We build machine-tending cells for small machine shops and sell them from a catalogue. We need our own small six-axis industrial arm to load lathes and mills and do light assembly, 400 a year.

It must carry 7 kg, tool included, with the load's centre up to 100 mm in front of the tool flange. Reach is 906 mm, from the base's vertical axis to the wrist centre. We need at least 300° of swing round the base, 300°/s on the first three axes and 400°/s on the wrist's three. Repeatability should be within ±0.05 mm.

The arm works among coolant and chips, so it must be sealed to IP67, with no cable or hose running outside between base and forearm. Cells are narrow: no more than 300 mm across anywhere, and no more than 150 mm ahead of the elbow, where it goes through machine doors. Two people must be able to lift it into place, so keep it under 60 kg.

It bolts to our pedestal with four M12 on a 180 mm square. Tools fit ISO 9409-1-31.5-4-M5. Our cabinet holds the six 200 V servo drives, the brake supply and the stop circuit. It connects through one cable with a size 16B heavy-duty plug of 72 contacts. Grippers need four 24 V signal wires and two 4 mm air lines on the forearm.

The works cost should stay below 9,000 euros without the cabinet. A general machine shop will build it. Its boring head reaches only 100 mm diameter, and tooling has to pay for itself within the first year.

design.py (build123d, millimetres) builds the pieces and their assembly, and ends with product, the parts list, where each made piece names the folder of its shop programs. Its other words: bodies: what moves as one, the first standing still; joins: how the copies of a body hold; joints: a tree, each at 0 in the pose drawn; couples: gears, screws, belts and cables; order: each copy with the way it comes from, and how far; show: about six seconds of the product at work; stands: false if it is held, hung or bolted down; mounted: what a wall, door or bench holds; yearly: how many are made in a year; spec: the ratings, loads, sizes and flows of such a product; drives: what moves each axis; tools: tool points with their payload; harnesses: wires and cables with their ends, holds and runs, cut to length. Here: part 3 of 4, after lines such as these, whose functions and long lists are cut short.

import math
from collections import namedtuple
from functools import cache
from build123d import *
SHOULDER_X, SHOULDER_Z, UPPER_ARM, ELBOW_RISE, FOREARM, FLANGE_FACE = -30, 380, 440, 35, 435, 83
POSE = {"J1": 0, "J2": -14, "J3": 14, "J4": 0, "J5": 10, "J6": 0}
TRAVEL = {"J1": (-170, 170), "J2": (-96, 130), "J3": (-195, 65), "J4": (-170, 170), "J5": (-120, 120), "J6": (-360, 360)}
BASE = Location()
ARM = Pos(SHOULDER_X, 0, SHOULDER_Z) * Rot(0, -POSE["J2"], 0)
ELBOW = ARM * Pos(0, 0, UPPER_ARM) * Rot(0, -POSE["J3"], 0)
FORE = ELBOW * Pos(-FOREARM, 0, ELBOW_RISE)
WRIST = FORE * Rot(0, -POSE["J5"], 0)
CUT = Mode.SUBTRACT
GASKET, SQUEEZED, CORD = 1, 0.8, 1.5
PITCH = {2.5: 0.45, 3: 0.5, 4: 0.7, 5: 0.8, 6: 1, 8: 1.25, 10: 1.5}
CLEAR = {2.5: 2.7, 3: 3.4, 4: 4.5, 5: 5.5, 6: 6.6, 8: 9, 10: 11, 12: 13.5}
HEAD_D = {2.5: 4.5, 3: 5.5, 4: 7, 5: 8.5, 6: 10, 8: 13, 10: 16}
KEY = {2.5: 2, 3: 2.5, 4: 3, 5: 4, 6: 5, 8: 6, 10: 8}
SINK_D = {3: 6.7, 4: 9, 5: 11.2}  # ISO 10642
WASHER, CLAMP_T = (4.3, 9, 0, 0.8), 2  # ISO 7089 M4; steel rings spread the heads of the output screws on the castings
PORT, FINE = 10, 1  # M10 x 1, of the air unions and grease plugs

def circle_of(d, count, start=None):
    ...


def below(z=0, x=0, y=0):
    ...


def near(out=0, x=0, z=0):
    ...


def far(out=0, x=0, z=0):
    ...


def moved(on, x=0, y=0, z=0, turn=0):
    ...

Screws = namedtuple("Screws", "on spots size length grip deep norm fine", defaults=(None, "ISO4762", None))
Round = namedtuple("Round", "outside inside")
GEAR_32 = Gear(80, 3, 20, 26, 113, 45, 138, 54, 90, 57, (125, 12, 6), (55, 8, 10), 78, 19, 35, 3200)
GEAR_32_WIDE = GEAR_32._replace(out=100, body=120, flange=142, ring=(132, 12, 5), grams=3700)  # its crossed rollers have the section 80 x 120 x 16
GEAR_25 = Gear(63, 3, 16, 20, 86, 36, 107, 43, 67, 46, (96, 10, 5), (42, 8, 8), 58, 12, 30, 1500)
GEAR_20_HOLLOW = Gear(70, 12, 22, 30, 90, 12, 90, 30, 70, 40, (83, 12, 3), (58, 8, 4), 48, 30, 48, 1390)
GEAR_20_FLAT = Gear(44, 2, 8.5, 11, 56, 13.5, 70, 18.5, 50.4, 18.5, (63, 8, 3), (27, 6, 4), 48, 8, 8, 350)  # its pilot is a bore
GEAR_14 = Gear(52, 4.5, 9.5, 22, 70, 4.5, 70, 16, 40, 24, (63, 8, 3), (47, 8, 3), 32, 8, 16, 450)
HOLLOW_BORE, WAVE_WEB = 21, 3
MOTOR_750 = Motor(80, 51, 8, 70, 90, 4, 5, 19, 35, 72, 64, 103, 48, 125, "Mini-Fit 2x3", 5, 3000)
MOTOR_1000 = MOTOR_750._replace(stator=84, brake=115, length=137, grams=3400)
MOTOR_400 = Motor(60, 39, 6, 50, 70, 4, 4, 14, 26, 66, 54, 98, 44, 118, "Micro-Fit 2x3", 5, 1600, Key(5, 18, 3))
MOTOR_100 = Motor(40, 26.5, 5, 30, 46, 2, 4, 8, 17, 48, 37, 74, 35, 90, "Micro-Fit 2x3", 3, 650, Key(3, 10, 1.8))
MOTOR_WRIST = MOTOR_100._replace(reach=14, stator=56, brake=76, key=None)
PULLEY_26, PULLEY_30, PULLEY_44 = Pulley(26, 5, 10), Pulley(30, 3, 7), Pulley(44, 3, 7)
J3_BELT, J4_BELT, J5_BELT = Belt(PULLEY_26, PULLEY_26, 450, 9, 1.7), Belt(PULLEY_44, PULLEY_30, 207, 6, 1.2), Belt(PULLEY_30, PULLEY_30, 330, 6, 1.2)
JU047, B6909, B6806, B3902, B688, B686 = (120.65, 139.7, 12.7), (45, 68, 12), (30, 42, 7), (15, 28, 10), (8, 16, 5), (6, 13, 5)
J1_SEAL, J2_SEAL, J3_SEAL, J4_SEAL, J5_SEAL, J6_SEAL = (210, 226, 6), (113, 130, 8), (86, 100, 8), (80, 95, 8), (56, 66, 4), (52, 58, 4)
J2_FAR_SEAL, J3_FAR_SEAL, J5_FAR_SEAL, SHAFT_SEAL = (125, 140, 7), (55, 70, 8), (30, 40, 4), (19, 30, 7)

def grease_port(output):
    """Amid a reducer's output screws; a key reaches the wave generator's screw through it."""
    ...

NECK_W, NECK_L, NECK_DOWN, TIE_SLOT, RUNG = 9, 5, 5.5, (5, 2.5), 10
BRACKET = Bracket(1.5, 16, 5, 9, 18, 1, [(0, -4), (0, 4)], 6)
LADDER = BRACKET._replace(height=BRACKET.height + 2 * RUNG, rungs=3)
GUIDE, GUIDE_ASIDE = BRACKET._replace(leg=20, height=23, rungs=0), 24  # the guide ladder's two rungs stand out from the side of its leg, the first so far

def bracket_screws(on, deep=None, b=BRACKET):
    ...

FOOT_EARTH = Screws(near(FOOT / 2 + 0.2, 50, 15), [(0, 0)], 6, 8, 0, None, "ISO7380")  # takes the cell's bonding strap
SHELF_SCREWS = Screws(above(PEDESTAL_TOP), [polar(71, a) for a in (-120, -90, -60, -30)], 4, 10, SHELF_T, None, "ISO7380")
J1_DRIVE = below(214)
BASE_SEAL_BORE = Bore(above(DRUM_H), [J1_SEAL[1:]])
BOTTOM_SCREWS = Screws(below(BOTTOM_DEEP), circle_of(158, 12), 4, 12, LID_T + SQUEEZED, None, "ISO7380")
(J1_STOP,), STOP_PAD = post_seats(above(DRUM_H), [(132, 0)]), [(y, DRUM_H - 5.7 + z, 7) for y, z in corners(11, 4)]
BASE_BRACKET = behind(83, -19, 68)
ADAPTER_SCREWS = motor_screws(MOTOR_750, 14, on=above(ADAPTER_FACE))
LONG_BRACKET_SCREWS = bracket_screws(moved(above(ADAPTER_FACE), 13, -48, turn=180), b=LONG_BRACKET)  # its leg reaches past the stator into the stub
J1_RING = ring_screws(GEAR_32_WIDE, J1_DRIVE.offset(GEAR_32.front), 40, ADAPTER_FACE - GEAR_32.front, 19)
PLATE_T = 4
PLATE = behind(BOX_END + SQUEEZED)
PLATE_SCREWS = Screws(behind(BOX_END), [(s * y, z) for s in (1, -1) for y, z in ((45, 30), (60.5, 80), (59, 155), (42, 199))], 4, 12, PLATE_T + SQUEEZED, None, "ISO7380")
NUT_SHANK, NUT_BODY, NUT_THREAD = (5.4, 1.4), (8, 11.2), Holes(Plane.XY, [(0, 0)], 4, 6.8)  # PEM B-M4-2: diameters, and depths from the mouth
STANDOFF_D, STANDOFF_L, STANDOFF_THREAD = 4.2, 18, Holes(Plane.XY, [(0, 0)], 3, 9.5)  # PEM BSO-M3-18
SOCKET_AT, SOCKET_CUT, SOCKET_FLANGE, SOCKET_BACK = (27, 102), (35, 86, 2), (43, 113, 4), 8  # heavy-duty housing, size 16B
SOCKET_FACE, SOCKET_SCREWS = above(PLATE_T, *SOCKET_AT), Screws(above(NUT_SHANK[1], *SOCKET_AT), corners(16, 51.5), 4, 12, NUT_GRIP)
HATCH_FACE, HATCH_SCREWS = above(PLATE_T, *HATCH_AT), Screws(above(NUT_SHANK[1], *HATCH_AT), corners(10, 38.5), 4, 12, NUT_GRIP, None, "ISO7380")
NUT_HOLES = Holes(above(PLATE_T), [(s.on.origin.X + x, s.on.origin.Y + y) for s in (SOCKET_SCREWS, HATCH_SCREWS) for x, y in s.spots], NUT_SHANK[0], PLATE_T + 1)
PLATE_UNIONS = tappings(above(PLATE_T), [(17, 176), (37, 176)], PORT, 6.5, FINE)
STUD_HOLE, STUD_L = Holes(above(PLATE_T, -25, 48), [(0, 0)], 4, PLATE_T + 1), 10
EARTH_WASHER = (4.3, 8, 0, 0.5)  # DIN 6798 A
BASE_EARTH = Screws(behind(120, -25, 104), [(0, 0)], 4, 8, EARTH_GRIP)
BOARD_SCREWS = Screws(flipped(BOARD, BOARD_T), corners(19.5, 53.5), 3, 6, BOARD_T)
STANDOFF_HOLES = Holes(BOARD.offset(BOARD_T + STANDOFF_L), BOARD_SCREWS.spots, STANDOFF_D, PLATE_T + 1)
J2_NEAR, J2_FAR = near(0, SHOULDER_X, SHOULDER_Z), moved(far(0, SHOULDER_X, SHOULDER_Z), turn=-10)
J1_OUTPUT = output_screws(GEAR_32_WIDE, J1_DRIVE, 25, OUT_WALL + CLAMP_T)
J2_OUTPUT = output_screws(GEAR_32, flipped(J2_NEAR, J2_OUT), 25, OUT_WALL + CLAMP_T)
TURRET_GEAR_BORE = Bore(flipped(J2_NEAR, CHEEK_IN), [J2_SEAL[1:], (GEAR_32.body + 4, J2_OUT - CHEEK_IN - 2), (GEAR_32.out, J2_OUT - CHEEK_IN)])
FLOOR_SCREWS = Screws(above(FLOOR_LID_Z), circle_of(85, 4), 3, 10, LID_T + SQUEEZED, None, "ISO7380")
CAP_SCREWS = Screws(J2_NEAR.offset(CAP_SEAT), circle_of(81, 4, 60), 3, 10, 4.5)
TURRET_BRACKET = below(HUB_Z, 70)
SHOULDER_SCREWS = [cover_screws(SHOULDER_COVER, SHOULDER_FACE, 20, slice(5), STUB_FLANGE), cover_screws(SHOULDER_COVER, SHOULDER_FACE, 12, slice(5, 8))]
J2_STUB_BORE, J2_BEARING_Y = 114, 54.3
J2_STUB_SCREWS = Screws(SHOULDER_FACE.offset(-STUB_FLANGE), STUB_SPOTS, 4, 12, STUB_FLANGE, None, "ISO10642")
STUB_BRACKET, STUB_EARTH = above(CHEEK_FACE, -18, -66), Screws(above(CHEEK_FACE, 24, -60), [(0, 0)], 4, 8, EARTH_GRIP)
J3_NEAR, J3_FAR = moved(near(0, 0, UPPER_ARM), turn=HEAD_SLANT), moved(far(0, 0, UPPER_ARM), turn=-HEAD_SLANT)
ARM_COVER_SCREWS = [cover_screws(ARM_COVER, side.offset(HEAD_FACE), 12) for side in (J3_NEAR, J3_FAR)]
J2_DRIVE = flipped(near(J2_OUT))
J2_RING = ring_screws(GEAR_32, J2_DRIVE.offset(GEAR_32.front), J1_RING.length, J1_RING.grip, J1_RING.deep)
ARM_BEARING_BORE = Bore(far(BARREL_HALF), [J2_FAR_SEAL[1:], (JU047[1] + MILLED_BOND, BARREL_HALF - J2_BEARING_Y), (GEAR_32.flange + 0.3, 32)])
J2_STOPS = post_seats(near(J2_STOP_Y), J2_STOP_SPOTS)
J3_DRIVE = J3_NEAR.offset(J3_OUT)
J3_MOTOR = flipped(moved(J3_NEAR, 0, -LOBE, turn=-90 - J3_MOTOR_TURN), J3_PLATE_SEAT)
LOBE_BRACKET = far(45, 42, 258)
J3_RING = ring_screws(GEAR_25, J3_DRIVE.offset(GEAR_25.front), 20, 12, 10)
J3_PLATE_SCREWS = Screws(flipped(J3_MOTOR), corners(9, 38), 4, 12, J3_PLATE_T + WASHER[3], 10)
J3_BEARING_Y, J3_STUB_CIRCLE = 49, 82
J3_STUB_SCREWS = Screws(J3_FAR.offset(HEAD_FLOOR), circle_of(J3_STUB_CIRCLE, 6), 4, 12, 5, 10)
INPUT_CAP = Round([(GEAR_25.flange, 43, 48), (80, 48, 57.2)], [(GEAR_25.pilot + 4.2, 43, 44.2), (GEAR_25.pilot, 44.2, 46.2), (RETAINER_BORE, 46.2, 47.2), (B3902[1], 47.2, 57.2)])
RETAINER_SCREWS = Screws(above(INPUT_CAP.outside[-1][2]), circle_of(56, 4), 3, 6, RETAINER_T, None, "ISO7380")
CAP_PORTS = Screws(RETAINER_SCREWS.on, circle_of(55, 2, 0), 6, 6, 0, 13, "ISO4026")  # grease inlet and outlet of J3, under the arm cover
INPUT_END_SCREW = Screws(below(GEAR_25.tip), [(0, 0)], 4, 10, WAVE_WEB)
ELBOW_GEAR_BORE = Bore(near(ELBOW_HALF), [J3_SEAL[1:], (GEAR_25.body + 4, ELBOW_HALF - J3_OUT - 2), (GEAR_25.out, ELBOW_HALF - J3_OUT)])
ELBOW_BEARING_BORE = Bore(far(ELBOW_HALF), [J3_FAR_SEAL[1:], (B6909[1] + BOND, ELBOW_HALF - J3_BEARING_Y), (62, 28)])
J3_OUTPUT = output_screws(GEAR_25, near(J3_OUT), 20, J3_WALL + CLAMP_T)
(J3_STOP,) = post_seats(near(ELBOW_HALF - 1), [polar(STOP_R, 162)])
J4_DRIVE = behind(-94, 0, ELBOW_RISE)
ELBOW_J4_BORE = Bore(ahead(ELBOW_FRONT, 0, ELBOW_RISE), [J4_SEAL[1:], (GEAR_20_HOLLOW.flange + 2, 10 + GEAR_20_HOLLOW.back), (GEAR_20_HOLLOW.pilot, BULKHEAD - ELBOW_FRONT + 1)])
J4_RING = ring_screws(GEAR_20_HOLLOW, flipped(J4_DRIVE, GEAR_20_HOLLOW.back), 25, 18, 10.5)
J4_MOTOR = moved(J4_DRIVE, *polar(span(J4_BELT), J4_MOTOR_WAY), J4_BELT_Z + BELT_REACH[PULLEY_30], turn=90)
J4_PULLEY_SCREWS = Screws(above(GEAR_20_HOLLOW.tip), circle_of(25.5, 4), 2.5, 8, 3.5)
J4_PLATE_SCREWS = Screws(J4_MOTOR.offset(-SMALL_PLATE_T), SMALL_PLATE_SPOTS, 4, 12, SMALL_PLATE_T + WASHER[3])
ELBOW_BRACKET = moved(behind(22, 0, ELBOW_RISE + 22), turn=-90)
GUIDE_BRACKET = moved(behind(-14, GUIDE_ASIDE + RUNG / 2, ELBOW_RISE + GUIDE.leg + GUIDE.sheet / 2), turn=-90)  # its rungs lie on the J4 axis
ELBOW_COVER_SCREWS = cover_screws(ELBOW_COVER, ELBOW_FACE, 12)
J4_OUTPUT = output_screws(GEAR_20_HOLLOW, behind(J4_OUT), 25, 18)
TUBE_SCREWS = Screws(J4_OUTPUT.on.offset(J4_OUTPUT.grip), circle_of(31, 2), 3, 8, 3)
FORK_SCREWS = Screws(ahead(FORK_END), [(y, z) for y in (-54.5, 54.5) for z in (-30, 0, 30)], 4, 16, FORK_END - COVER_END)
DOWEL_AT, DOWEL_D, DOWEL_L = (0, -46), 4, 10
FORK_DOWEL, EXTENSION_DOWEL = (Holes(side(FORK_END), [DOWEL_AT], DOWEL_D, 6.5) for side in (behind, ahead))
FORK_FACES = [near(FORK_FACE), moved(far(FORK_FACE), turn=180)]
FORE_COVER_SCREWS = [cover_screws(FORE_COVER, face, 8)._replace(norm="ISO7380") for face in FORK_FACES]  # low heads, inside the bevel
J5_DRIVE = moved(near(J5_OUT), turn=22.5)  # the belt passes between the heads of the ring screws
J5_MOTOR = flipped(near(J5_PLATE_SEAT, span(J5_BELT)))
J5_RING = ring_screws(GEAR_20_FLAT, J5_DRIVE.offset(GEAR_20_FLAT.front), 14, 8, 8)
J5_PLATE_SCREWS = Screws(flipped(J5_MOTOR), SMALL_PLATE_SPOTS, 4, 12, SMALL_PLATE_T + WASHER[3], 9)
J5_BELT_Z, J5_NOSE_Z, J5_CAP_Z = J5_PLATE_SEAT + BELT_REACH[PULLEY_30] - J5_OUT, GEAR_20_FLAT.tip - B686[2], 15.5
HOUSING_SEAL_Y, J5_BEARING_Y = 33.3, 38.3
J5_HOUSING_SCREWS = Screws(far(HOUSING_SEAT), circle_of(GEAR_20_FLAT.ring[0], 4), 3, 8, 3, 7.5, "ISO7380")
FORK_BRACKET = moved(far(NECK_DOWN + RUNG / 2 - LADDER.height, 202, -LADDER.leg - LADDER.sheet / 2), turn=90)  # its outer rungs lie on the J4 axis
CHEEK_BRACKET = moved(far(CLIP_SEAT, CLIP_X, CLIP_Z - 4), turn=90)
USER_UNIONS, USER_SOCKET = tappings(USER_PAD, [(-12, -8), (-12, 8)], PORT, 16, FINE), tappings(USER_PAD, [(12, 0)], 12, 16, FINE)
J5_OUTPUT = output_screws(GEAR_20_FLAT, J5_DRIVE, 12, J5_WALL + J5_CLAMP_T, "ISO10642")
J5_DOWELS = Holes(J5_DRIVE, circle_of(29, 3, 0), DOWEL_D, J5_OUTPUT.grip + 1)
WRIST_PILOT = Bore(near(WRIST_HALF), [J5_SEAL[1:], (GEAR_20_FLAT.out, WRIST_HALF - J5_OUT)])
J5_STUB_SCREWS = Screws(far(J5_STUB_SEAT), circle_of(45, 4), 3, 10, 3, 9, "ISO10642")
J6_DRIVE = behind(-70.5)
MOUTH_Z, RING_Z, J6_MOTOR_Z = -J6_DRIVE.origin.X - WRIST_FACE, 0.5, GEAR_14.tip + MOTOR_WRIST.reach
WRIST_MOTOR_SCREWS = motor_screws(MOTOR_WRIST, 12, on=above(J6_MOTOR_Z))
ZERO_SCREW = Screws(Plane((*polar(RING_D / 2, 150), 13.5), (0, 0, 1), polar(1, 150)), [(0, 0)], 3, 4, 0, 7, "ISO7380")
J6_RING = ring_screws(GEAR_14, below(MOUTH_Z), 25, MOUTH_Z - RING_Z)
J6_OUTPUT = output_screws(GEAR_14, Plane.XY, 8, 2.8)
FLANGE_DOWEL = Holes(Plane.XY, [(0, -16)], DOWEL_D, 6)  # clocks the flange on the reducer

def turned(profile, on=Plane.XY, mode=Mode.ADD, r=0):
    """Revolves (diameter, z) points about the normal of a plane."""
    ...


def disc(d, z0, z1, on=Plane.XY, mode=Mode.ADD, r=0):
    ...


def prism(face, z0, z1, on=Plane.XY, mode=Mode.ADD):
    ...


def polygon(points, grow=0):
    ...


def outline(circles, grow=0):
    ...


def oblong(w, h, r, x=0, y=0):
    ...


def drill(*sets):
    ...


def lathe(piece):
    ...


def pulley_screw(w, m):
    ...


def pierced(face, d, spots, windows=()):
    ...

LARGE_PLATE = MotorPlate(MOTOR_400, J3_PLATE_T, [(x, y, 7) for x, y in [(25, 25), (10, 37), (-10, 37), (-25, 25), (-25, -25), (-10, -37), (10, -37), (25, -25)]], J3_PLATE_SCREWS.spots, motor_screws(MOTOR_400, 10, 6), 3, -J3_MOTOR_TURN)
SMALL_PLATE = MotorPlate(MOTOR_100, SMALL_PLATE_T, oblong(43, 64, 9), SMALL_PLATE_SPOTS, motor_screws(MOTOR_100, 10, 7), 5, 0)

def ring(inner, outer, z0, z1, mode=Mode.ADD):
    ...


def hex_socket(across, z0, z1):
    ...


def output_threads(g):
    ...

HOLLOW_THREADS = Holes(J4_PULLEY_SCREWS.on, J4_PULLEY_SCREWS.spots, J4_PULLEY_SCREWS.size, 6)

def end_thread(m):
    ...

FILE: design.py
def make_bearing_ring(sizes, outer):
    inside, outside, width = sizes
    parting, ball, rows = inside + (outside - inside) / 3, (outside - inside) / 4, 2 if sizes is B3902 else 1
    track = parting / 2 + ball / 4
    with BuildPart() as p:
        ring(*((parting + 0.1, outside) if outer else (inside, parting)), 0, width)
        with Locations(*((0, 0, width * (k + 0.5) / rows) for k in range(rows))):
            if outer:
                Torus(track, ball / 2 + 0.05, mode=CUT)
            else:
                with PolarLocations(track, int(3 * track / ball)):  # the balls go with the inner ring
                    Sphere(ball / 2)
    return p.part


def make_lip_seal(sizes):
    shaft, seat, width = sizes
    wall, lip = min(3, (seat - shaft) / 4), width - 1
    with BuildPart() as p:
        turned([(shaft + wall * 0.7, 0), (seat, 0), (seat, width), (seat - wall, width), (seat - wall, wall / 2), (shaft + wall * 1.4, wall / 2), (shaft + wall, lip), (shaft - 0.3, lip), (shaft - 0.3, lip - wall / 2)])
    return p.part


def make_o_ring(inside):
    with BuildPart() as p:
        Torus((inside + CORD) / 2, CORD / 2)
    return p.part


def make_screw(norm, size, length):
    tip = [(0, -length), (size * 0.78, -length), (size, size * 0.11 - length)]
    with BuildPart() as p:
        if norm == "ISO4762":
            turned(tip + [(size, 0), (HEAD_D[size], 0), (HEAD_D[size], size * 0.9), (HEAD_D[size] * 0.9, size), (0, size)])
            hex_socket(KEY[size], size * 0.45, size)
        elif norm == "ISO7380":
            turned(tip + [(size, 0), (size * 1.9, 0), (size * 1.9, size * 0.08), (size * 1.5, size * 0.35), (size * 0.8, size * 0.55), (0, size * 0.55)])
            hex_socket(KEY[size] - 0.5, size * 0.2, size)
        elif norm == "ISO10642":
            turned(tip + [(size, (size - SINK_D[size]) / 2), (SINK_D[size], 0), (0, 0)])
            hex_socket(KEY[size] - 0.5, -size * 0.44, 0)
        else:
            turned(tip + [(size, 0), (0, 0)])
            hex_socket(size / 2, -size * 0.45, 0)
    return p.part


def make_dowel():
    with BuildPart() as p:
        lathe(Round([(DOWEL_D, 0, DOWEL_L)], []))
    return p.part


def make_ring(sizes):
    with BuildPart() as p:
        ring(*sizes)
    return p.part


def make_standoff():
    with BuildPart() as p:
        disc(STANDOFF_D, -STANDOFF_L, 0)
        drill(STANDOFF_THREAD)
    return p.part


def make_blind_nut():
    with BuildPart() as p:
        disc(NUT_SHANK[0], -NUT_SHANK[1], 0)
        disc(NUT_BODY[0], -NUT_BODY[1], -NUT_SHANK[1])
        drill(NUT_THREAD)
    return p.part


def make_earth_stud():
    with BuildPart() as p:
        turned([(0, 0), (STUD_HOLE.d, 0), (STUD_HOLE.d, STUD_L - 0.5), (STUD_HOLE.d - 0.9, STUD_L), (0, STUD_L)])
    return p.part


def make_earth_nut():
    with BuildPart() as p:
        prism(polygon(circle_of(8.1, 6, 0)), 0, 3.2)
        disc(STUD_HOLE.d, 0, 3.2, mode=CUT)
    return p.part


def make_main_socket():
    with BuildPart() as p:
        prism(pierced(outline(oblong(*SOCKET_FLANGE)), CLEAR[4], SOCKET_SCREWS.spots), 0, PLATE_T)
        prism(outline(oblong(43, 93, 5)), 0, 29)
        prism(outline(oblong(36, 86, 3)), 20, 29, mode=CUT)
        prism(outline(oblong(34, 84, 3)), -SQUEEZED - PLATE_T - SOCKET_BACK, 0)
    return p.part


def make_user_socket():
    with BuildPart() as p:
        prism(polygon(circle_of(17, 6)), 0, 3)
        disc(13, 3, 11)
        disc(12, -14, 0)
        disc(9, 5, 11, mode=CUT)
    return p.part


UNION_L, PLUG_L = 15, 8


def make_air_union():
    with BuildPart() as p:
        prism(polygon(circle_of(13.8, 6)), 0, 3)
        disc(PORT, -UNION_L, 0)
        disc(4, -UNION_L, 3, mode=CUT)
    return p.part


# ================================================================ where the pieces stand
J1, J2, J3, J4, J5, J6 = (frame * drive.location for frame, drive in ((BASE, J1_DRIVE), (ARM, J2_DRIVE), (ARM, J3_DRIVE), (ELBOW, J4_DRIVE), (FORE, J5_DRIVE), (WRIST, J6_DRIVE)))
M1, M2, M3, M4, M5, M6 = (frame * face.location for frame, face in ((J1, ADAPTER_SCREWS.on), (J2, ADAPTER_SCREWS.on), (ARM, J3_MOTOR), (ELBOW, J4_MOTOR), (FORE, J5_MOTOR), (J6, WRIST_MOTOR_SCREWS.on)))
OVER = Rot(180, 0, 0)


def belt_place(reducer, motor, z):
    x, y, _ = (reducer.inverse() * motor).position
    return reducer * Pos(0, 0, z) * Rot(0, 0, math.degrees(math.atan2(y, x)))


P3, P4, P5 = M3 * OVER, M4 * OVER, M5 * OVER
BRACKETS = [frame * seat.location for frame, seat in ((BASE, BASE_BRACKET), (BASE, TURRET_BRACKET), (J2_FAR.location, STUB_BRACKET), (ARM, LOBE_BRACKET), (FORE, CHEEK_BRACKET))]
LADDERS = [frame * seat.location for frame, seat in ((ELBOW, ELBOW_BRACKET), (FORE, FORK_BRACKET), (ELBOW, GUIDE_BRACKET))]
LADDER_NAMES = ["Cable ladder-1", "Cable ladder-2", "Guide ladder-1"]
STOPS = [frame * seat.on.location for frame, seat in zip((BASE, ARM, ARM, ELBOW), (J1_STOP, *J2_STOPS, J3_STOP))]
ARM_FACES, FORE_FACES = [ARM * s.on.location for s in ARM_COVER_SCREWS], [FORE * face.location for face in FORK_FACES]
UNIONS = [frame * moved(s.on, x, y).location for frame, s in ((PLATE.location, PLATE_UNIONS), (FORE, USER_UNIONS)) for x, y in s.spots]
GREASE_PLUGS = [grease_port(s).on.location for s in (J1_OUTPUT, J2_OUTPUT)]
WASHERS = [frame * moved(s.on, x, y, s.grip - WASHER[3]).location for frame, s in ((ARM, J3_PLATE_SCREWS), (ELBOW, J4_PLATE_SCREWS), (FORE, J5_PLATE_SCREWS)) for x, y in s.spots]
DOWELS = [frame * moved(h.on, x, y, -DOWEL_L / 2).location for frame, h in ((FORE, FORK_DOWEL), (J6, FLANGE_DOWEL), (WRIST, J5_DOWELS)) for x, y in h.spots]
USER = FORE * moved(USER_SOCKET.on, *USER_SOCKET.spots[0]).location
# Bearings by name: number, sizes and place. The two miniature ones have C3 play, of which their journals take up a part.
BEARINGS = {
    "J2": ("thin-section JU047CP0", JU047, J2_FAR.offset(J2_BEARING_Y).location),
    "J3": ("6909-2RS", B6909, ELBOW * far(J3_BEARING_Y).location),
    "J5": ("6806-2RS", B6806, FORE * far(J5_BEARING_Y).location),
    "Input": ("double-row 3902-2RS", B3902, J3 * Pos(0, 0, INPUT_CAP.inside[-1][1])),
    "Cap": ("688-2RS C3", B688, J5 * Pos(0, 0, J5_CAP_Z)),
    "Nose": ("686-2RS C3", B686, J5 * Pos(0, 0, J5_NOSE_Z)),
}
# Lip seals by name: sizes, the piece into which each is pressed, and the mouth of its seat. Every lip runs on hardened or hard-chromed steel.
SEALS = {
    "J1 lip": (J1_SEAL, "Base", BASE_SEAL_BORE.on.location),
    "J2 lip": (J2_SEAL, "Turret", TURRET_GEAR_BORE.on.location),
    "J2 far": (J2_FAR_SEAL, "Upper arm", ARM * ARM_BEARING_BORE.on.location),
    "J3 lip": (J3_SEAL, "Elbow housing", ELBOW * ELBOW_GEAR_BORE.on.location),
    "J3 far": (J3_FAR_SEAL, "Elbow housing", ELBOW * ELBOW_BEARING_BORE.on.location),
    "J4 lip": (J4_SEAL, "Elbow housing", ELBOW * ELBOW_J4_BORE.on.location),
    "J5 lip": (J5_SEAL, "Wrist body", WRIST * WRIST_PILOT.on.location),
    "J5 far": (J5_FAR_SEAL, "Bearing housing", FORE * near(-HOUSING_SEAL_Y).location),
    "J6 lip": (J6_SEAL, "Wrist ring", J6 * below(RING_Z).location),
}
ON_GASKET, IN_GAP = Pos(0, 0, SQUEEZED), Pos(0, 0, (SQUEEZED - GASKET) / 2)

# Every set of screws, with its body and the frame in which it is given.
# Cap screws are class 12.9, the others 10.9, zinc-flake coated or black; those of drives, pulleys, stubs and brackets go in with thread locker, which also seals them.
# Caps, sleeves, fork, wrist adapter, wrist ring, tool flange, the reducers' fixed flanges, unions and plugs are bedded in liquid gasket, drawn metal to metal
# The stubs and the bearing housing have greased pilots, and a sealant that stays soft under their flanges.
# It also fills the seam round the shoulder stub's rim, and is struck off flush at the two places where the shoulder gasket crosses that seam
FASTENINGS = {
    "J1 ring": ("base", BASE, J1_RING),
    "J1 motor": ("base", J1, ADAPTER_SCREWS),
    "J1 wave": ("J1 rotor", M1, Screws(below(-MOTOR_750.reach), [(0, 0)], 5, 12, WAVE_WEB)),

    "shelf": ("base", BASE, SHELF_SCREWS),
    "base earth": ("base", BASE, BASE_EARTH),
    "foot earth": ("base", BASE, FOOT_EARTH),
    "bottom lid": ("base", BASE, BOTTOM_SCREWS),
    "connector plate": ("base", BASE, PLATE_SCREWS),
    "socket": ("base", PLATE.location, SOCKET_SCREWS),
    "battery lid": ("base", PLATE.location, HATCH_SCREWS),
    "board": ("base", PLATE.location, BOARD_SCREWS),
    "J1 output": ("turret", BASE, J1_OUTPUT),
    "floor lid": ("turret", BASE, FLOOR_SCREWS),
    "J2 output": ("turret", BASE, J2_OUTPUT),
    "J2 stub": ("turret", BASE, J2_STUB_SCREWS),
    "turret earth": ("turret", J2_FAR.location, STUB_EARTH),
    "cap": ("turret", BASE, CAP_SCREWS),
    "shoulder cover top": ("turret", BASE, SHOULDER_SCREWS[0]),
    "shoulder cover lobe": ("turret", BASE, SHOULDER_SCREWS[1]),
    "J2 ring": ("upper arm", ARM, J2_RING),
    "J2 motor": ("upper arm", J2, ADAPTER_SCREWS),
    "J2 wave": ("J2 rotor", M2, Screws(below(-MOTOR_1000.reach), [(0, 0)], 5, 12, WAVE_WEB)),
    "long bracket": ("upper arm", J2, LONG_BRACKET_SCREWS),
    "J3 ring": ("upper arm", ARM, J3_RING),
    "retainer": ("upper arm", J3, RETAINER_SCREWS),
    "J3 ports": ("upper arm", J3, CAP_PORTS),
    "J3 pulley": ("J3 rotor", P3, pulley_screw(PULLEY_26, MOTOR_400)),
    "J3 wave": ("J3 input", J3, INPUT_END_SCREW),
    "J3 motor": ("upper arm", M3, LARGE_PLATE.screws),
    "J3 plate": ("upper arm", ARM, J3_PLATE_SCREWS),
    "J3 stub": ("upper arm", ARM, J3_STUB_SCREWS),
    "arm cover 1": ("upper arm", ARM, ARM_COVER_SCREWS[0]),
    "arm cover 2": ("upper arm", ARM, ARM_COVER_SCREWS[1]),
    "J3 output": ("elbow", ELBOW, J3_OUTPUT),
    "J4 ring": ("elbow", ELBOW, J4_RING),
    "J4 input": ("J4 input", J4, J4_PULLEY_SCREWS),
    "J4 pulley": ("J4 rotor", P4, pulley_screw(PULLEY_30, MOTOR_100)),
    "J4 motor": ("elbow", M4, SMALL_PLATE.screws),
    "J4 plate": ("elbow", ELBOW, J4_PLATE_SCREWS),
    "elbow cover": ("elbow", ELBOW, ELBOW_COVER_SCREWS),
    "J4 output": ("forearm", FORE, J4_OUTPUT),
    "tube": ("forearm", FORE, TUBE_SCREWS),
    "fork": ("forearm", FORE, FORK_SCREWS),
    "J5 ring": ("forearm", FORE, J5_RING),
    "J5 motor": ("forearm", M5, SMALL_PLATE.screws),
    "J5 plate": ("forearm", FORE, J5_PLATE_SCREWS),
    "J5 pulley": ("J5 rotor", P5, pulley_screw(PULLEY_30, MOTOR_100)),
    "J5 housing": ("forearm", FORE, J5_HOUSING_SCREWS),
    "J5 stub": ("wrist", WRIST, J5_STUB_SCREWS),
    "forearm cover 1": ("forearm", FORE, FORE_COVER_SCREWS[0]),
    "forearm cover 2": ("forearm", FORE, FORE_COVER_SCREWS[1]),
    "J5 output": ("wrist", WRIST, J5_OUTPUT),
    "J6 ring": ("wrist", J6, J6_RING),
    "zero mark": ("wrist", J6, ZERO_SCREW),
    "J6 motor": ("wrist", J6, WRIST_MOTOR_SCREWS),
    "J6 wave": ("J6 rotor", M6, Screws(below(-MOTOR_WRIST.reach), [(0, 0)], 3, 8, WAVE_WEB)),
    "J6 output": ("flange", J6, J6_OUTPUT),
    **{f"bracket {k + 1}": (body, BRACKETS[k], bracket_screws(Plane.XY)) for k, body in enumerate(["base", "turret", "turret", "upper arm", "forearm"])},
    **{f"ladder {k + 1}": (body, LADDERS[k], bracket_screws(Plane.XY)) for k, body in enumerate(["elbow", "forearm", "elbow"])},
}
NORMS = {"ISO4762": "Cap screw", "ISO7380": "Button screw", "ISO10642": "Countersunk screw", "ISO4026": "Set screw"}
SCREW_PLACES, SCREW_NAMES = {}, {}
for key, (_, frame, s) in FASTENINGS.items():
    for x, y in s.spots:
        alike = SCREW_PLACES.setdefault((s.norm, s.size, s.length), [])
        alike.append(frame * moved(s.on, x, y, s.grip).location)
        SCREW_NAMES.setdefault(key, []).append(f"{NORMS[s.norm]} M{s.size}x{s.length}-{len(alike)}")


def copies(piece, *places):
    return [place * piece for place in places]


def screws(size, length, norm="ISO4762"):
    return copies(make_screw(norm, size, length), *SCREW_PLACES[norm, size, length])


def bearing_ring(name, outer):
    _, sizes, place = BEARINGS[name]
    return place * make_bearing_ring(sizes, outer)


def seal(name):
    sizes, _, mouth = SEALS[name]
    return mouth * OVER * make_lip_seal(sizes)


# ================================================================ parts list
# The foundry delivers the links solution treated and aged to T6.
WHITE, BLACK, CASTING, BAR, SHEET = "#f2f2f0 paint", "#262626 paint", "aluminium A356", "aluminium 6061-T6", "aluminium 5052-H32"
MADE = [
    (CASTING, BLACK, ["Base"]),
    (CASTING, WHITE, ["Turret", "Upper arm", "Elbow housing", "Forearm extension", "Forearm fork", "Wrist body", "Shoulder cover", "Arm cover", "Elbow cover", "Forearm cover"]),
    (BAR, WHITE, ["Shoulder cap"]),
    (BAR, "aluminium", ["Motor adapter", "Base adapter", "Input cap", "Wrist input cap", "Bearing housing", "Wrist adapter", "Pulley 26", "Pulley 30", "Pulley 44"]),
    (SHEET, BLACK, ["Connector plate", "Bottom lid", "Battery lid"]),
    (SHEET, WHITE, ["Floor lid"]),
    ("steel C45", WHITE, ["Shoulder stub"]),
    ("steel C45", "blackened steel", ["Input shaft", "Wrist input shaft", "Input spacer", "Large end flange", "Small end flange", "Wrist clamp ring", "Wrist ring", "Tool flange"]),
    ("steel C45", "chrome", ["Elbow stub", "Wrist stub", "Turret sleeve", "Forearm sleeve"]),
    ("alloy steel 42CrMo4", "zinc steel", ["Stop post"]),
    ("steel DC01", "zinc steel", ["Cable bracket", "Cable ladder", "Guide ladder", "Long cable bracket"]),
    ("mild steel S235", "zinc steel", ["Large motor plate", "Small motor plate", "Bearing retainer"]),
    ("steel C45", "zinc steel", ["Large clamp ring", "Small clamp ring"]),
    ("acetal (POM)", "white plastic", ["Guide tube", "Loop shelf"]),
    ("PET", "white plastic", ["Drum liner", "Pedestal liner", "Stub liner"]),
    ("TPU", "#e4e4e0 plastic", ["Stop buffer", "Base buffer"]),
    ("rubber NBR", "#d8d8d6 plastic", [f"{place} gasket" for place in ("Shoulder", "Arm", "Elbow", "Forearm", "Floor")]),
    ("rubber NBR", "black rubber", ["Bottom gasket", "Plate gasket", "Socket gasket", "Battery gasket"]),
    ("FR4", "green plastic", ["Battery board"]),
]
# Each axis: reducer, its size and ratio; motor and its copy; rated and peak torque in N m; degrees a second.
# The torques are the motor's at 75% efficiency, capped by the reducer's limits: lasting (average) torque, repeated peak, input rpm and tilting moment.
Drive = namedtuple("Drive", "gear size ratio motor copy rated peak speed limits")
DRIVES = {
    "J1": Drive(GEAR_32_WIDE, "32 high-torque, wide bearing", 80, "750 W", 1, 143, 395, 355, (217, 395, 4800, 580)),
    "J2": Drive(GEAR_32, "32 high-torque", 80, "1000 W", 1, 190, 395, 355, (217, 395, 4800, 313)),
    "J3": Drive(GEAR_25, "25 high-torque", 80, "400 W", 1, 76, 178, 355, (113, 178, 5600, 156)),
    "J4": Drive(GEAR_20_HOLLOW, "20 hollow, sealed input bearings", 50, "100 W", 1, 17, 52, 480, (34, 56, 6500, 187)),
    "J5": Drive(GEAR_20_FLAT, "20 flat, output with three pin holes", 80, "100 W", 2, 19, 45, 450, (33, 51, 6500, 64)),
    "J6": Drive(GEAR_14, "14 high-torque, full length", 50, "Wrist motor", 1, 9, 23, 705, (9, 23, 8500, 74)),
}


def threads_of(h):
    return [{"male": False, "d": h.d, "pitch": PITCH[h.d], "from": moved(h.on, x, y).origin, "to": moved(h.on, x, y, -h.deep).origin} for x, y in h.spots if h.d]


def parts_list():
    pieces = {name: {"folder": name.lower().replace(" ", "_"), "material": material, "finish": finish} for material, finish, names in MADE for name in names}
    for axis, d in DRIVES.items():
        unit = f"strain wave reducer size {d.size}, {d.ratio}:1, with crossed roller bearing; " + "{} N m average, {} N m peak, {} rpm, {} N m tilt".format(*d.limits)
        wave = {GEAR_20_FLAT: 0.3, GEAR_14: 0.1}.get(d.gear, 0.14)
        for part, share in (("circular spline", 0.7 - wave), ("crossed rollers", 0.01), ("flexspline", 0.29), ("wave generator", wave)):
            pieces[f"{axis} {part}"] = {"bought": unit, "material": "steel", "finish": "steel", "grams": round(d.gear.grams * share)}
        pieces[f"{axis} flexspline"]["threads"] = threads_of(output_threads(d.gear))
    pieces["J4 wave generator"]["threads"] = threads_of(HOLLOW_THREADS)
    for name, m, rating, holds in (
        ("1000 W", MOTOR_1000, "1000 W 3.18 N m", 3.8), ("750 W", MOTOR_750, "750 W 2.39 N m", 3.2), ("400 W", MOTOR_400, "400 W 1.27 N m", 1.5),
        ("100 W", MOTOR_100, "100 W 0.32 N m", 0.32), ("Wrist motor", MOTOR_WRIST, "100 W 0.32 N m, short shaft with oil seal, flexing leads to the rear", 0.32),
    ):
        unit = f"AC servo motor 200 V {rating}, {m.side} frame, with {holds} N m brake and 17-bit absolute encoder"
        for part, share, finish in (("stator", 0.55, "dark grey paint"), ("brake", 0.21, "blackened steel"), ("encoder", 0.04, "#a02020 plastic"), ("rotor", 0.2, "steel")):
            pieces[f"{name} {part}"] = {"bought": unit, "material": "steel", "finish": finish, "grams": round(m.grams * share)}
        pieces[f"{name} rotor"]["threads"] = threads_of(end_thread(m))
    for axis, belt in (("J3", J3_BELT), ("J4", J4_BELT), ("J5", J5_BELT)):
        pieces[f"{axis} belt"] = {"bought": f"timing belt HTD {belt.length}-{belt.driven.pitch}M-{belt.width}", "material": "rubber CR", "finish": "black rubber"}
    for name, (number, sizes, _) in BEARINGS.items():
        for side in ("inner", "outer"):
            pieces[f"{name} bearing {side} ring"] = {"bought": "sealed ball bearing {}, {} x {} x {}".format(number, *sizes), "material": "steel", "finish": "steel"}
    for name, (sizes, *_) in (SEALS | {"Shaft": [SHAFT_SEAL]}).items():
        pieces[f"{name} seal"] = {"bought": "radial lip seal {} x {} x {}".format(*sizes), "material": "rubber NBR", "finish": "black rubber"}
    for name, m in (("Large key", MOTOR_400), ("Small key", MOTOR_100)):
        pieces[name] = {"bought": "parallel key DIN 6885 A {0} x {0} x {1}".format(*m.key), "material": "steel", "finish": "steel"}
    black = [(s.norm, s.size, s.length) for s in (J6_RING, J6_OUTPUT, ZERO_SCREW, FOOT_EARTH)]
    for norm, size, length in SCREW_PLACES:
        pieces[f"{NORMS[norm]} M{size}x{length}"] = {"bought": f"{norm} M{size}x{length}", "finish": "blackened steel" if (norm, size, length) in black else "zinc steel"}
    for name, unit, d, length, grams in (
        ("User socket", "sealed M12 x 1 panel socket with O-ring, 4 poles, 30 V 2 A", USER_SOCKET.size, 14, 14),
        ("Air union", "push-in bulkhead union for 4 mm hose, M10 x 1", PORT, UNION_L, 8),
        ("Grease plug", "screw plug DIN 906 M10 x 1", PORT, PLUG_L, 4),
    ):
        pieces[name] = {"bought": unit, "material": "brass", "finish": "nickel", "grams": grams, "threads": [{"male": True, "d": d, "pitch": FINE, "from": [0, 0, 0], "to": [0, 0, -length]}]}
    for name, unit, thread in (("Blind nut", "blind self-clinching nut PEM B-M4-2", NUT_THREAD), ("Standoff", "blind self-clinching standoff PEM BSO-M3-18", STANDOFF_THREAD)):
        pieces[name] = {"bought": unit, "material": "steel", "finish": "zinc steel", "threads": threads_of(thread)}
    pieces["Earth lock washer"] = {"bought": "serrated lock washer DIN 6798 A 4.3", "material": "steel", "finish": "zinc steel"}
    pieces["Main socket"] = {"bought": "heavy-duty bulkhead socket size 16B, 72 contacts and earth, 250 V 10 A", "material": "aluminium", "finish": "grey paint", "grams": 240}
    for name, unit in (("Adapter O-ring", f"ORING {GEAR_32.pilot}x{CORD}"), ("Cap O-ring", f"ORING {GEAR_25.pilot}x{CORD}"), ("Earth stud", f"STUD M4x{STUD_L}"), ("Earth nut", "ISO4032 M4"), ("Washer", "ISO7089 M4"), ("Dowel", f"ISO2338 {DOWEL_D}x{DOWEL_L}")):
        pieces[name] = {"bought": unit}
    return pieces


# ================================================================ bodies and joints
def motor(axis, parts=("stator", "brake", "encoder")):
    return [f"{DRIVES[axis].motor} {part}-{DRIVES[axis].copy}" for part in parts]


def rotor(axis):
    return motor(axis, ["rotor"])


def reducer(axis, parts=("circular spline", "crossed rollers")):
    return [f"{axis} {part}-1" for part in parts]


def named(text):
    """Copies from a list with commas; a name without a number is the first copy."""
    return [name if name[-2] == "-" else name + "-1" for name in text.split(", ")]


ON_SHAFT = {"J3": "Large key, Pulley 26, Large end flange", "J4": "Small key-1, Pulley 30-1, Small end flange-1", "J5": "Small key-2, Pulley 30-2, Small end flange-2"}
PLATE_WASHERS = {axis: [f"Washer-{k}" for k in numbers] for axis, numbers in (("J3", (1, 2, 3, 4)), ("J4", (5, 6)), ("J5", (7, 8)))}
WRIST_DOWELS = named("Dowel-3, Dowel-4, Dowel-5")
ADAPTERS, BUFFERS = named("Base adapter, Motor adapter"), named("Base buffer, Stop buffer-1, Stop buffer-2, Stop buffer-3")


def bodies():
    out = {
        "base": named("Base"),
        "turret": named("Turret, Turret sleeve, J1 flexspline, J2 flexspline, Floor lid, Floor gasket, Shoulder cap, Shoulder cover, Shoulder gasket, Shoulder stub, Stub liner, J2 bearing inner ring, J2 lip seal")
        + named("Cable bracket-2, Cable bracket-3, Large clamp ring-1, Large clamp ring-2, Grease plug-1, Grease plug-2, Earth lock washer-2"),
        "upper arm": named("Upper arm, Motor adapter, Shaft seal-2, Adapter O-ring-2, Long cable bracket, J2 bearing outer ring, J2 far seal, Stop post-2, Stop post-3, Stop buffer-1, Stop buffer-2, Cable bracket-4")
        + named("Input cap, Cap O-ring, Input bearing outer ring, Bearing retainer, Large motor plate, J3 belt, Elbow stub, J3 bearing inner ring, Arm cover-1, Arm cover-2, Arm gasket-1, Arm gasket-2")
        + reducer("J2") + motor("J2") + reducer("J3") + motor("J3") + PLATE_WASHERS["J3"],
        "elbow": named("Elbow housing, J3 flexspline, J3 lip seal, J3 far seal, J3 bearing outer ring, Small clamp ring, Stop post-4, Stop buffer-3, J4 lip seal, Small motor plate-1, J4 belt, Cable ladder-1, Guide ladder, Elbow cover, Elbow gasket")
        + reducer("J4") + motor("J4") + PLATE_WASHERS["J4"],
        "forearm": named("Forearm extension, Forearm sleeve, Forearm fork, J4 flexspline, Guide tube, Dowel-1, Small motor plate-2, J5 belt, Bearing housing, J5 bearing outer ring, J5 far seal, Cable ladder-2, Cable bracket-5")
        + named("Wrist input cap, Cap bearing outer ring, User socket, Air union-3, Air union-4, Forearm cover-1, Forearm cover-2, Forearm gasket-1, Forearm gasket-2") + reducer("J5") + motor("J5") + PLATE_WASHERS["J5"],
        "wrist": named("Wrist body, J5 flexspline, Wrist clamp ring, Nose bearing outer ring, J5 lip seal, Wrist stub, J5 bearing inner ring, Wrist adapter, Wrist ring, J6 lip seal")
        + WRIST_DOWELS + reducer("J6") + motor("J6"),
        "flange": named("Tool flange, Dowel-2, J6 flexspline"),
        **{f"{axis} rotor": rotor(axis) + reducer(axis, ["wave generator"]) for axis in ("J1", "J2", "J6")},
        **{f"{axis} rotor": rotor(axis) + named(parts) for axis, parts in ON_SHAFT.items()},
        "J3 input": named("Input shaft, J3 wave generator, Input bearing inner ring, Input spacer"),
        "J4 input": named("J4 wave generator, Pulley 44"),
        "J5 input": named("Wrist input shaft, J5 wave generator, Cap bearing inner ring, Nose bearing inner ring"),
    }
    for key, (body, _, _) in FASTENINGS.items():
        out[body] += SCREW_NAMES[key]
    return out


def up(place):
    return Plane(place).z_dir


def hinge(name, on, moves, place):
    joint = {"name": name, "type": "hinge", "on": on, "moves": moves, "at": place.position, "axis": up(place)}
    return joint | ({"range": [end - POSE[name] for end in TRAVEL[name]]} if name in TRAVEL else {})


JOINTS = [
    hinge("J1", "base", "turret", J1 * OVER),
    hinge("J2", "turret", "upper arm", ARM * near().location),
    hinge("J3", "upper arm", "elbow", ELBOW * near().location),
    hinge("J4", "elbow", "forearm", J4 * OVER),
    hinge("J5", "forearm", "wrist", FORE * near().location),
    hinge("J6", "wrist", "flange", J6 * OVER),
    *(hinge(f"J{k + 1} rotor", on, f"J{k + 1} rotor", place) for k, (on, place) in enumerate([("base", J1 * OVER), ("upper arm", J2 * OVER), ("upper arm", M3 * OVER), ("elbow", M4 * OVER), ("forearm", M5 * OVER), ("wrist", J6 * OVER)])),
    *(hinge(f"{axis} input", on, f"{axis} input", place) for axis, on, place in (("J3", "upper arm", J3), ("J4", "elbow", J4 * OVER), ("J5", "forearm", J5))),
]
# At J2 the flexspline stands and the circular spline carries the motor, so the rotor runs the same way as the joint.
COUPLES = [
    {"follows": f"{axis} {'input' if axis in ('J3', 'J4', 'J5') else 'rotor'}", "drive": axis, "ratio": d.ratio if axis == "J2" else -d.ratio, "between": reducer(axis, ["wave generator", "flexspline"]), "unit": True}
    for axis, d in DRIVES.items()
] + [
    {"follows": f"{axis} rotor", "drive": f"{axis} input", "between": named(pulleys), "belt": f"{axis} belt-1"}
    for axis, pulleys in (("J3", "Pulley 26, Input shaft"), ("J4", "Pulley 30-1, Pulley 44"), ("J5", "Pulley 30-2, Wrist input shaft"))
]
CLINCHED_INSIDE = [f"Blind nut-{k + 1}" for k in range(len(NUT_HOLES.spots))]
CLINCHED_OUTSIDE = [f"Standoff-{k + 1}" for k in range(len(STANDOFF_HOLES.spots))] + ["Earth stud-1"]
# Clinched fasteners lock by the sheet that flows into their grooves, and lip seals by an oversize rubber rim; both are drawn at the hole's size
PRESSED = [
    *(f"{name} seal, {seat}" for name, (_, seat, _) in SEALS.items()), *(f"Shaft seal-{k}, {adapter}" for k, adapter in enumerate(ADAPTERS, 1)),
    "Turret sleeve, Turret", "Forearm sleeve, Forearm extension", "Dowel-1, Forearm extension", "Dowel-2, Tool flange",
    *(f"{dowel}, J5 flexspline" for dowel in WRIST_DOWELS),
    "J2 bearing inner ring, Shoulder stub", "J3 bearing inner ring, Elbow stub", "J5 bearing inner ring, Wrist stub", "Input bearing inner ring, Input shaft",
    *(f"{name}, Wrist input shaft" for name in ("Cap bearing inner ring", "Nose bearing inner ring", "J5 wave generator")),
    *(f"Stop post-{k}, {link}" for k, link in enumerate(("Base", "Upper arm", "Upper arm", "Elbow housing"), 1)),
    *(f"{name}, Connector plate" for name in CLINCHED_INSIDE + CLINCHED_OUTSIDE),
]
# The outer rings of the support bearings are set in medium-strength retaining compound, which cures with the stub in place; warmed, they come out with a puller.
# The inner rings sit on their steel stubs with a light press, on anti-fretting paste, and slide at under 1 kN; the crossed rollers take each axis's thrust.
BONDED = [
    "J2 bearing outer ring, Upper arm", "J3 bearing outer ring, Elbow housing", "J5 bearing outer ring, Bearing housing",
    "Drum liner, Base", "Pedestal liner, Base", "Stub liner, Shoulder stub", *(f"{buffer}, Stop post-{k}" for k, buffer in enumerate(BUFFERS, 1)),
]


# ================================================================ order of assembly
UP, DOWN, NEAR, FAR, FRONT, REAR = (Vector(v) for v in ((0, 0, 1), (0, 0, -1), (0, -1, 0), (0, 1, 0), (-1, 0, 0), (1, 0, 0)))


def put(what, way=None, travel=250):
    names = what if isinstance(what, list) else [what] if what[0] == "@" else named(what)
    return [{"put": names} | ({} if way is None else {"from": way, "travel": travel})]


def screw(*keys, travel=250):
    return [step for key in keys for step in put(SCREW_NAMES[key], up(FASTENINGS[key][1] * FASTENINGS[key][2].on.location), travel)]


def aside(name, steps, way, travel=250):
    return [{"group": name, "steps": steps}] + put("@" + name, way, travel)


def clip(k):
    return put(f"Cable bracket-{k}", up(BRACKETS[k - 1])) + screw(f"bracket {k}")


def ladder(k):
    return put(LADDER_NAMES[k - 1], up(LADDERS[k - 1])) + screw(f"ladder {k}")


def stop(k, way):
    return put(f"Stop post-{k}", way) + put(BUFFERS[k - 1], way)


def bearing(name, way):
    return put(f"{name} bearing inner ring, {name} bearing outer ring", way)


def pulley(axis, place):
    key, wheel, _ = named(ON_SHAFT[axis])
    return put(key, Plane(place).x_dir, 10) + put(wheel, up(place))


def end_flange(axis, way):
    return put(named(ON_SHAFT[axis])[2], way) + screw(f"{axis} pulley")


def tension(axis, way):
    return put(PLATE_WASHERS[axis], way) + screw(f"{axis} plate")


def gearbox(axis, way=None, whole=False):
    return put(reducer(axis, ["circular spline", "crossed rollers", "flexspline"] + ["wave generator"] * whole), way)


def large_drive(axis, k, way, more=()):
    steps = put(ADAPTERS[k - 1]) + put(f"Shaft seal-{k}", way) + list(more) + put(motor(axis) + rotor(axis), way) + screw(f"{axis} motor")
    steps += put(f"{axis} wave generator", -way) + screw(f"{axis} wave")
    return gearbox(axis, way) + put(f"Adapter O-ring-{k}", way) + aside(f"{axis} motor", steps, way) + screw(f"{axis} ring")


def belt_motor(axis, plate, way):
    return put(motor(axis) + rotor(axis)) + put(plate, way) + screw(f"{axis} motor")


def close(gasket, cover, way, *keys):
    return put(gasket, way) + put(cover, way) + screw(*keys)


def order():
    tool = -up(J6)
    steps = put("Base") + clip(1) + put("Pedestal liner", UP) + put("Drum liner", UP) + put("Earth lock washer-3", REAR) + screw("base earth", "foot earth")
    steps += large_drive("J1", 1, DOWN) + put("Loop shelf", UP) + screw("shelf") + put("J1 lip seal", UP) + stop(1, UP)
    steps += aside("turret", put("Turret") + put("Turret sleeve", DOWN) + clip(2) + put("J2 lip seal", FAR), UP) + put("Large clamp ring-1", UP) + screw("J1 output")
    steps += put("Grease plug-1", UP) + close("Floor gasket", "Floor lid", UP, "floor lid")
    # Shoulder
    steps += aside("upper arm", put("Upper arm") + stop(2, NEAR) + stop(3, NEAR) + clip(4), UP)
    steps += large_drive("J2", 2, FAR, put("Long cable bracket", FAR) + screw("long bracket")) + put("Large clamp ring-2", NEAR) + screw("J2 output") + put("Grease plug-2", NEAR)
    steps += bearing("J2", FAR) + put("J2 far seal", FAR)
    steps += aside("shoulder stub", put("Shoulder stub") + put("Stub liner", FAR) + clip(3), FAR) + put("Earth lock washer-2", FAR) + screw("J2 stub", "turret earth")
    # Elbow
    steps += aside("elbow", put("Elbow housing") + put("J3 lip seal", NEAR) + stop(4, NEAR) + ladder(1), UP) + gearbox("J3", NEAR) + put("Cap O-ring", NEAR)
    shaft = put("Input cap") + bearing("Input", NEAR) + put("Bearing retainer", NEAR) + screw("retainer", "J3 ports") + put("Input shaft", NEAR)
    shaft += put("Input spacer", FAR) + put("J3 wave generator", FAR) + screw("J3 wave")
    steps += aside("J3 input", shaft, NEAR) + screw("J3 ring") + put("Small clamp ring", FAR) + screw("J3 output")
    steps += bearing("J3", FAR) + put("J3 far seal", FAR) + put("Elbow stub", FAR) + screw("J3 stub")
    steps += aside("J3 motor", belt_motor("J3", "Large motor plate", NEAR) + pulley("J3", P3), NEAR) + put("J3 belt", NEAR) + end_flange("J3", NEAR) + tension("J3", NEAR)
    # Forearm
    steps += aside("J4 reducer", gearbox("J4", whole=True) + put("Pulley 44", REAR) + screw("J4 input"), FRONT) + screw("J4 ring") + put("J4 lip seal", FRONT)
    steps += aside("J4 motor", belt_motor("J4", "Small motor plate-1", FRONT) + pulley("J4", P4) + end_flange("J4", FRONT), REAR)
    # The belt comes in between the flanges of the motor's pulley, and is slipped over the reducer's, which lies in view above the motor.
    steps += [{"put": named("J4 belt"), "in_place": "threaded"}] + tension("J4", REAR) + ladder(3)
    steps += aside("extension", put("Forearm extension") + put("Forearm sleeve", REAR) + put("Dowel-1", FRONT), FRONT) + screw("J4 output") + put("Guide tube", FRONT) + screw("tube")
    steps += put("Forearm fork", FRONT) + screw("fork", travel=300) + ladder(2) + clip(5) + put("User socket, Air union-3, Air union-4", UP)
    # Wrist
    shaft = put("Wrist input cap") + bearing("Cap", FAR) + put("Wrist input shaft", NEAR) + put("J5 wave generator", FAR) + bearing("Nose", FAR)
    steps += aside("wrist", put("Wrist body") + put("J5 lip seal", NEAR), FRONT) + aside("J5 reducer", gearbox("J5") + put(WRIST_DOWELS, FAR), NEAR)
    steps += aside("J5 input", shaft, NEAR) + screw("J5 ring") + put("Wrist clamp ring", FAR) + screw("J5 output")
    steps += put("Wrist stub", FAR) + screw("J5 stub") + aside("J5 support", put("Bearing housing") + put("J5 far seal", NEAR) + bearing("J5", FAR), FAR) + screw("J5 housing")
    steps += aside("J5 motor", belt_motor("J5", "Small motor plate-2", NEAR) + pulley("J5", P5), NEAR) + put("J5 belt", NEAR) + end_flange("J5", NEAR) + tension("J5", NEAR)
    steps += aside("J6 motor", belt_motor("J6", "Wrist adapter", tool) + put("J6 wave generator", tool) + screw("J6 wave"), tool)
    steps += gearbox("J6", tool) + aside("wrist ring", put("Wrist ring") + put("J6 lip seal", tool), tool) + screw("J6 ring", "zero mark")
    steps += aside("tool flange", put("Tool flange") + put("Dowel-2", -tool), tool) + screw("J6 output")
    # Connector plate, harness and covers
    plate = put("Connector plate") + put(CLINCHED_OUTSIDE, REAR) + put(CLINCHED_INSIDE, FRONT) + close("Socket gasket", "Main socket", REAR, "socket") + put("Air union-1, Air union-2", REAR)
    plate += put("Battery board, Earth lock washer-1", FRONT) + screw("board") + put("Earth nut", FRONT) + close("Battery gasket", "Battery lid", REAR, "battery lid")
    steps += put("Plate gasket", REAR) + aside("connector plate", plate, REAR) + screw("connector plate") + close("Bottom gasket", "Bottom lid", DOWN, "bottom lid")
    steps += put("Shoulder cap", NEAR) + screw("cap") + close("Shoulder gasket", "Shoulder cover", FAR, "shoulder cover top", "shoulder cover lobe") + close("Elbow gasket", "Elbow cover", REAR, "elbow cover")
    for k, side in ((1, NEAR), (2, FAR)):
        steps += close(f"Arm gasket-{k}", f"Arm cover-{k}", side, f"arm cover {k}") + close(f"Forearm gasket-{k}", f"Forearm cover-{k}", side, f"forearm cover {k}")
    return steps


# ================================================================ wiring
# All rails come from the cabinet through the main socket; its drives, brake outputs and two-channel stop circuit are left out.
#   Motors, 200 V from one drive each: J1 4.2 A (14 peak) and J2 5.7 A (17 peak) on AWG20, J3 2.6 A (9 peak) on AWG22, J4 to J6 1 A (3.5 peak) on AWG24.
#   Brakes, 24 V from one output each, closed without current: 0.4 A on AWG26.
#   Encoders, 5 V 0.1 A and RS-485 from their drive on two twisted pairs of 0.14 mm2 in one screen, which has a contact at each end; 3.6 V 50 uA from the battery board.
#   The J6 motor's own encoder lead is of 0.05 mm2, for the small radii in the wrist.
#   Earth: the socket's two earth terminals go to a screw in the base and to the plate's stud; a wire goes to the turret, and a core to each motor's frame for the other links.
#   User lines, 24 V 1 A on AWG26, and two air hoses, to the top of the forearm.
# The arm's harness is of greased, fine-stranded wires in braid. It ends in plugs, and comes out through the box with the axes left together
# The forearm's leads pass the J4 guide tube with bare crimp contacts, which are then clicked into their housings.
# Beside the motors it bears 100 C: the hoses are of PA12, the ties of ETFE, and a silicone-glass sleeve covers it where it passes the J2 stator.
PHASES = {"1000 W": ("AWG20", 5.7), "750 W": ("AWG20", 4.2), "400 W": ("AWG22", 2.6), "100 W": ("AWG24", 1), "Wrist motor": ("AWG24", 1)}
USER_COLOURS = ["brown", "white", "blue", "black"]
CONTACT_PITCH = 5
# Through J3 and J4 the harness has no braid: each motor's leads, and each hose, twist as a thin strand of their own; the user lines go with J5.
# A strand has one place (rung, face) on both ladders of the elbow and one on the fork's, and a free length over each joint.
Strand, STRAND_D = namedtuple("Strand", "elbow over_j3 fork over_j4", defaults=(None, None)), 5
STRANDS = {
    "J6": Strand((0, 1), 338, (1, -1), 236), "J5": Strand((0, -1), 349, (1, 1), 236), "J4": Strand((2, 1), 335),
    "air3": Strand((1, 1), 335, (0, -1), 236), "air4": Strand((1, -1), 356, (0, 1), 236),
}
# The fixed bend from a rung of the elbow's ladder to the guide ladder: its length, and x and y along it.
GUIDE_BENDS = {0: (74, [(49, -16), (35, -22), (19, -13)]), 1: (64, [(41, -12), (31, -16), (17, -5)])}


def spot(frame, x=0, y=0, z=0):
    return list((frame * Pos(x, y, z)).position)


def way(frame, *points):
    return [spot(frame, *point) for point in points]


def tie(k, bundle):
    place = BRACKETS[k - 1]
    return {"tie": f"Cable bracket-{k}", "at": spot(place, BRACKET.leg + BRACKET.sheet + bundle / 2, 0, BRACKET.height - NECK_DOWN), "along": Plane(place).y_dir}


def rung_tie(k, rung, face):
    b, y, z = (GUIDE, (rung - 1) * RUNG - GUIDE_ASIDE, GUIDE.height - GUIDE.width / 2) if k == 3 else (LADDER, 0, LADDER.height - NECK_DOWN - rung * RUNG)
    place, x = LADDERS[k - 1], b.leg + b.sheet / 2 + face * (b.sheet + STRAND_D) / 2
    return {"tie": LADDER_NAMES[k - 1], "at": spot(place, x, y, z), "along": up(place) if b is GUIDE else Plane(place).y_dir}


def contacts(row, count):
    """A field of crimp contacts in the back of the main socket, six to a row."""
    back, rows = PLATE.location * Pos(*SOCKET_AT, -SOCKET_BACK), math.ceil(count / 6)
    pins = {str(k + 1): spot(back, (k % 6 - 2.5) * CONTACT_PITCH, (row + k // 6 - 5.5) * (CONTACT_PITCH + 1)) for k in range(count)}
    return {"on": "Main socket-1", "by": "ferrule", "at": spot(back, 0, (row + rows / 2 - 6) * (CONTACT_PITCH + 1)), "out": FRONT, "pins": pins}


def motor_wires(axis, source, first, to):
    n, (gauge, amps) = axis[1], PHASES[DRIVES[axis].motor]
    cores = [(f"U{n}", gauge, "red", amps), (f"V{n}", gauge, "white", amps), (f"W{n}", gauge, "black", amps), ("PE", gauge, "green-yellow", 0), (f"BRAKE{n}", "AWG26", "yellow", 0.4), (f"BRAKE{n}_0V", "AWG26", "blue", 0.4)]
    return [[net, f"{source}.{first + pin}", f"{to}.{pin}", f"{size} {colour} PTFE flex 600 V", load] for pin, (net, size, colour, load) in enumerate(cores, 1)]


def encoder_cable(axis, source, first, to, mm2=0.14, d=3):
    n = axis[1]
    cores = [("+5V", "red", 0.1), ("0V", "black", 0.1), (f"SD{n}+", "blue", 0.02), (f"SD{n}-", "violet", 0.02), (f"SCREEN{n}", "screen", 0)]
    return {"kind": f"2x2x{mm2} screened twisted pair PTFE robot cable", "d": d, "from": source, "to": to, "cores": [[net, str(first + pin), str(pin), colour, load] for pin, (net, colour, load) in enumerate(cores, 1)]}


def battery_wires(source, first, to):
    return [[net, f"{source}.{first + k}", f"{to}.{6 + k}", f"AWG28 {colour} PTFE flex", 0.001] for k, (net, colour) in enumerate((("VBAT", "orange"), ("GND", "grey")), 1)]

def user_wires(source, first, to):
    return [[f"USER{pin}", f"{source}.{first + pin}", f"{to}.{pin}", f"AWG26 {colour} PTFE flex", 1] for pin, colour in enumerate(USER_COLOURS, 1)]


def earth_terminal(side):
    return {"on": "Main socket-1", "by": "ferrule", "at": spot(PLATE.location, SOCKET_AT[0] - 10, SOCKET_AT[1] + side * 39, -SOCKET_BACK), "out": FRONT}


def earth_ring(on, seat, out):
    return {"on": on, "by": "ring M4", "at": spot(seat, z=EARTH_WASHER[3]), "out": out, "row": up(seat)}


def braided(*via):
    return {"via": list(via), "cover": "braid"}


# Plug pairs under the far forearm cover, where the wrist's and the user socket's leads part from the arm's harness: housing, place, and the way out of the arm's half.
PAIRS = {"j6 power": (MOTOR_WRIST.plug, (128, 30, 33), REAR), "j6 encoder": ("Micro-Fit 2x4", (128, 42, 33), REAR), "user": ("Micro-Fit 2x2", (172, 34, -34), REAR)}


def inline(name, mate=None):
    """The arm's half of a plug pair, or, with no harness named to mate with, the other half."""
    plug, at, out = PAIRS[name]
    return {"on": "Forearm fork-1", "by": plug, "at": spot(FORE, *at), "out": out if mate else -out, "row": UP, "mates": f"{mate or 'Arm'}.{name}"}


def over_j3(name):
    """Up the far cheek, through the stub and back to the elbow's ladder; the strands lie side by side as they do on its rungs."""
    (rung, face), length, *_ = STRANDS[name]
    lane = Pos(8 * (1 - rung), -3 * face, -3 * face)
    cheek = way(lane * ARM, (22, 76, 290), (16, 94, 315)) + way(lane * ARM * J3_FAR.location, (0, -85, 106), (0, -35, 108), (0, 0, 94))
    return ["lobe", length, *cheek, *way(lane * ELBOW, (0, 62, 0), (14, 38, 14), (36, 22, 38)), f"elbow {name}"]


def over_j4(name):
    """In a fixed bend to the guide ladder, and from there straight along the axis, through the guide tube, to the fork's ladder: J4 only twists it."""
    (rung, face), *_, free = STRANDS[name]
    length, points = GUIDE_BENDS[rung]
    bend = way(ELBOW * Pos(0, 0, ELBOW_RISE - 3 * face), *((x, y, z) for (x, y), z in zip(points, (11, 7, 2))))
    return [f"elbow {name}", length, *bend, f"guide {name}", free, f"fork {name}"]
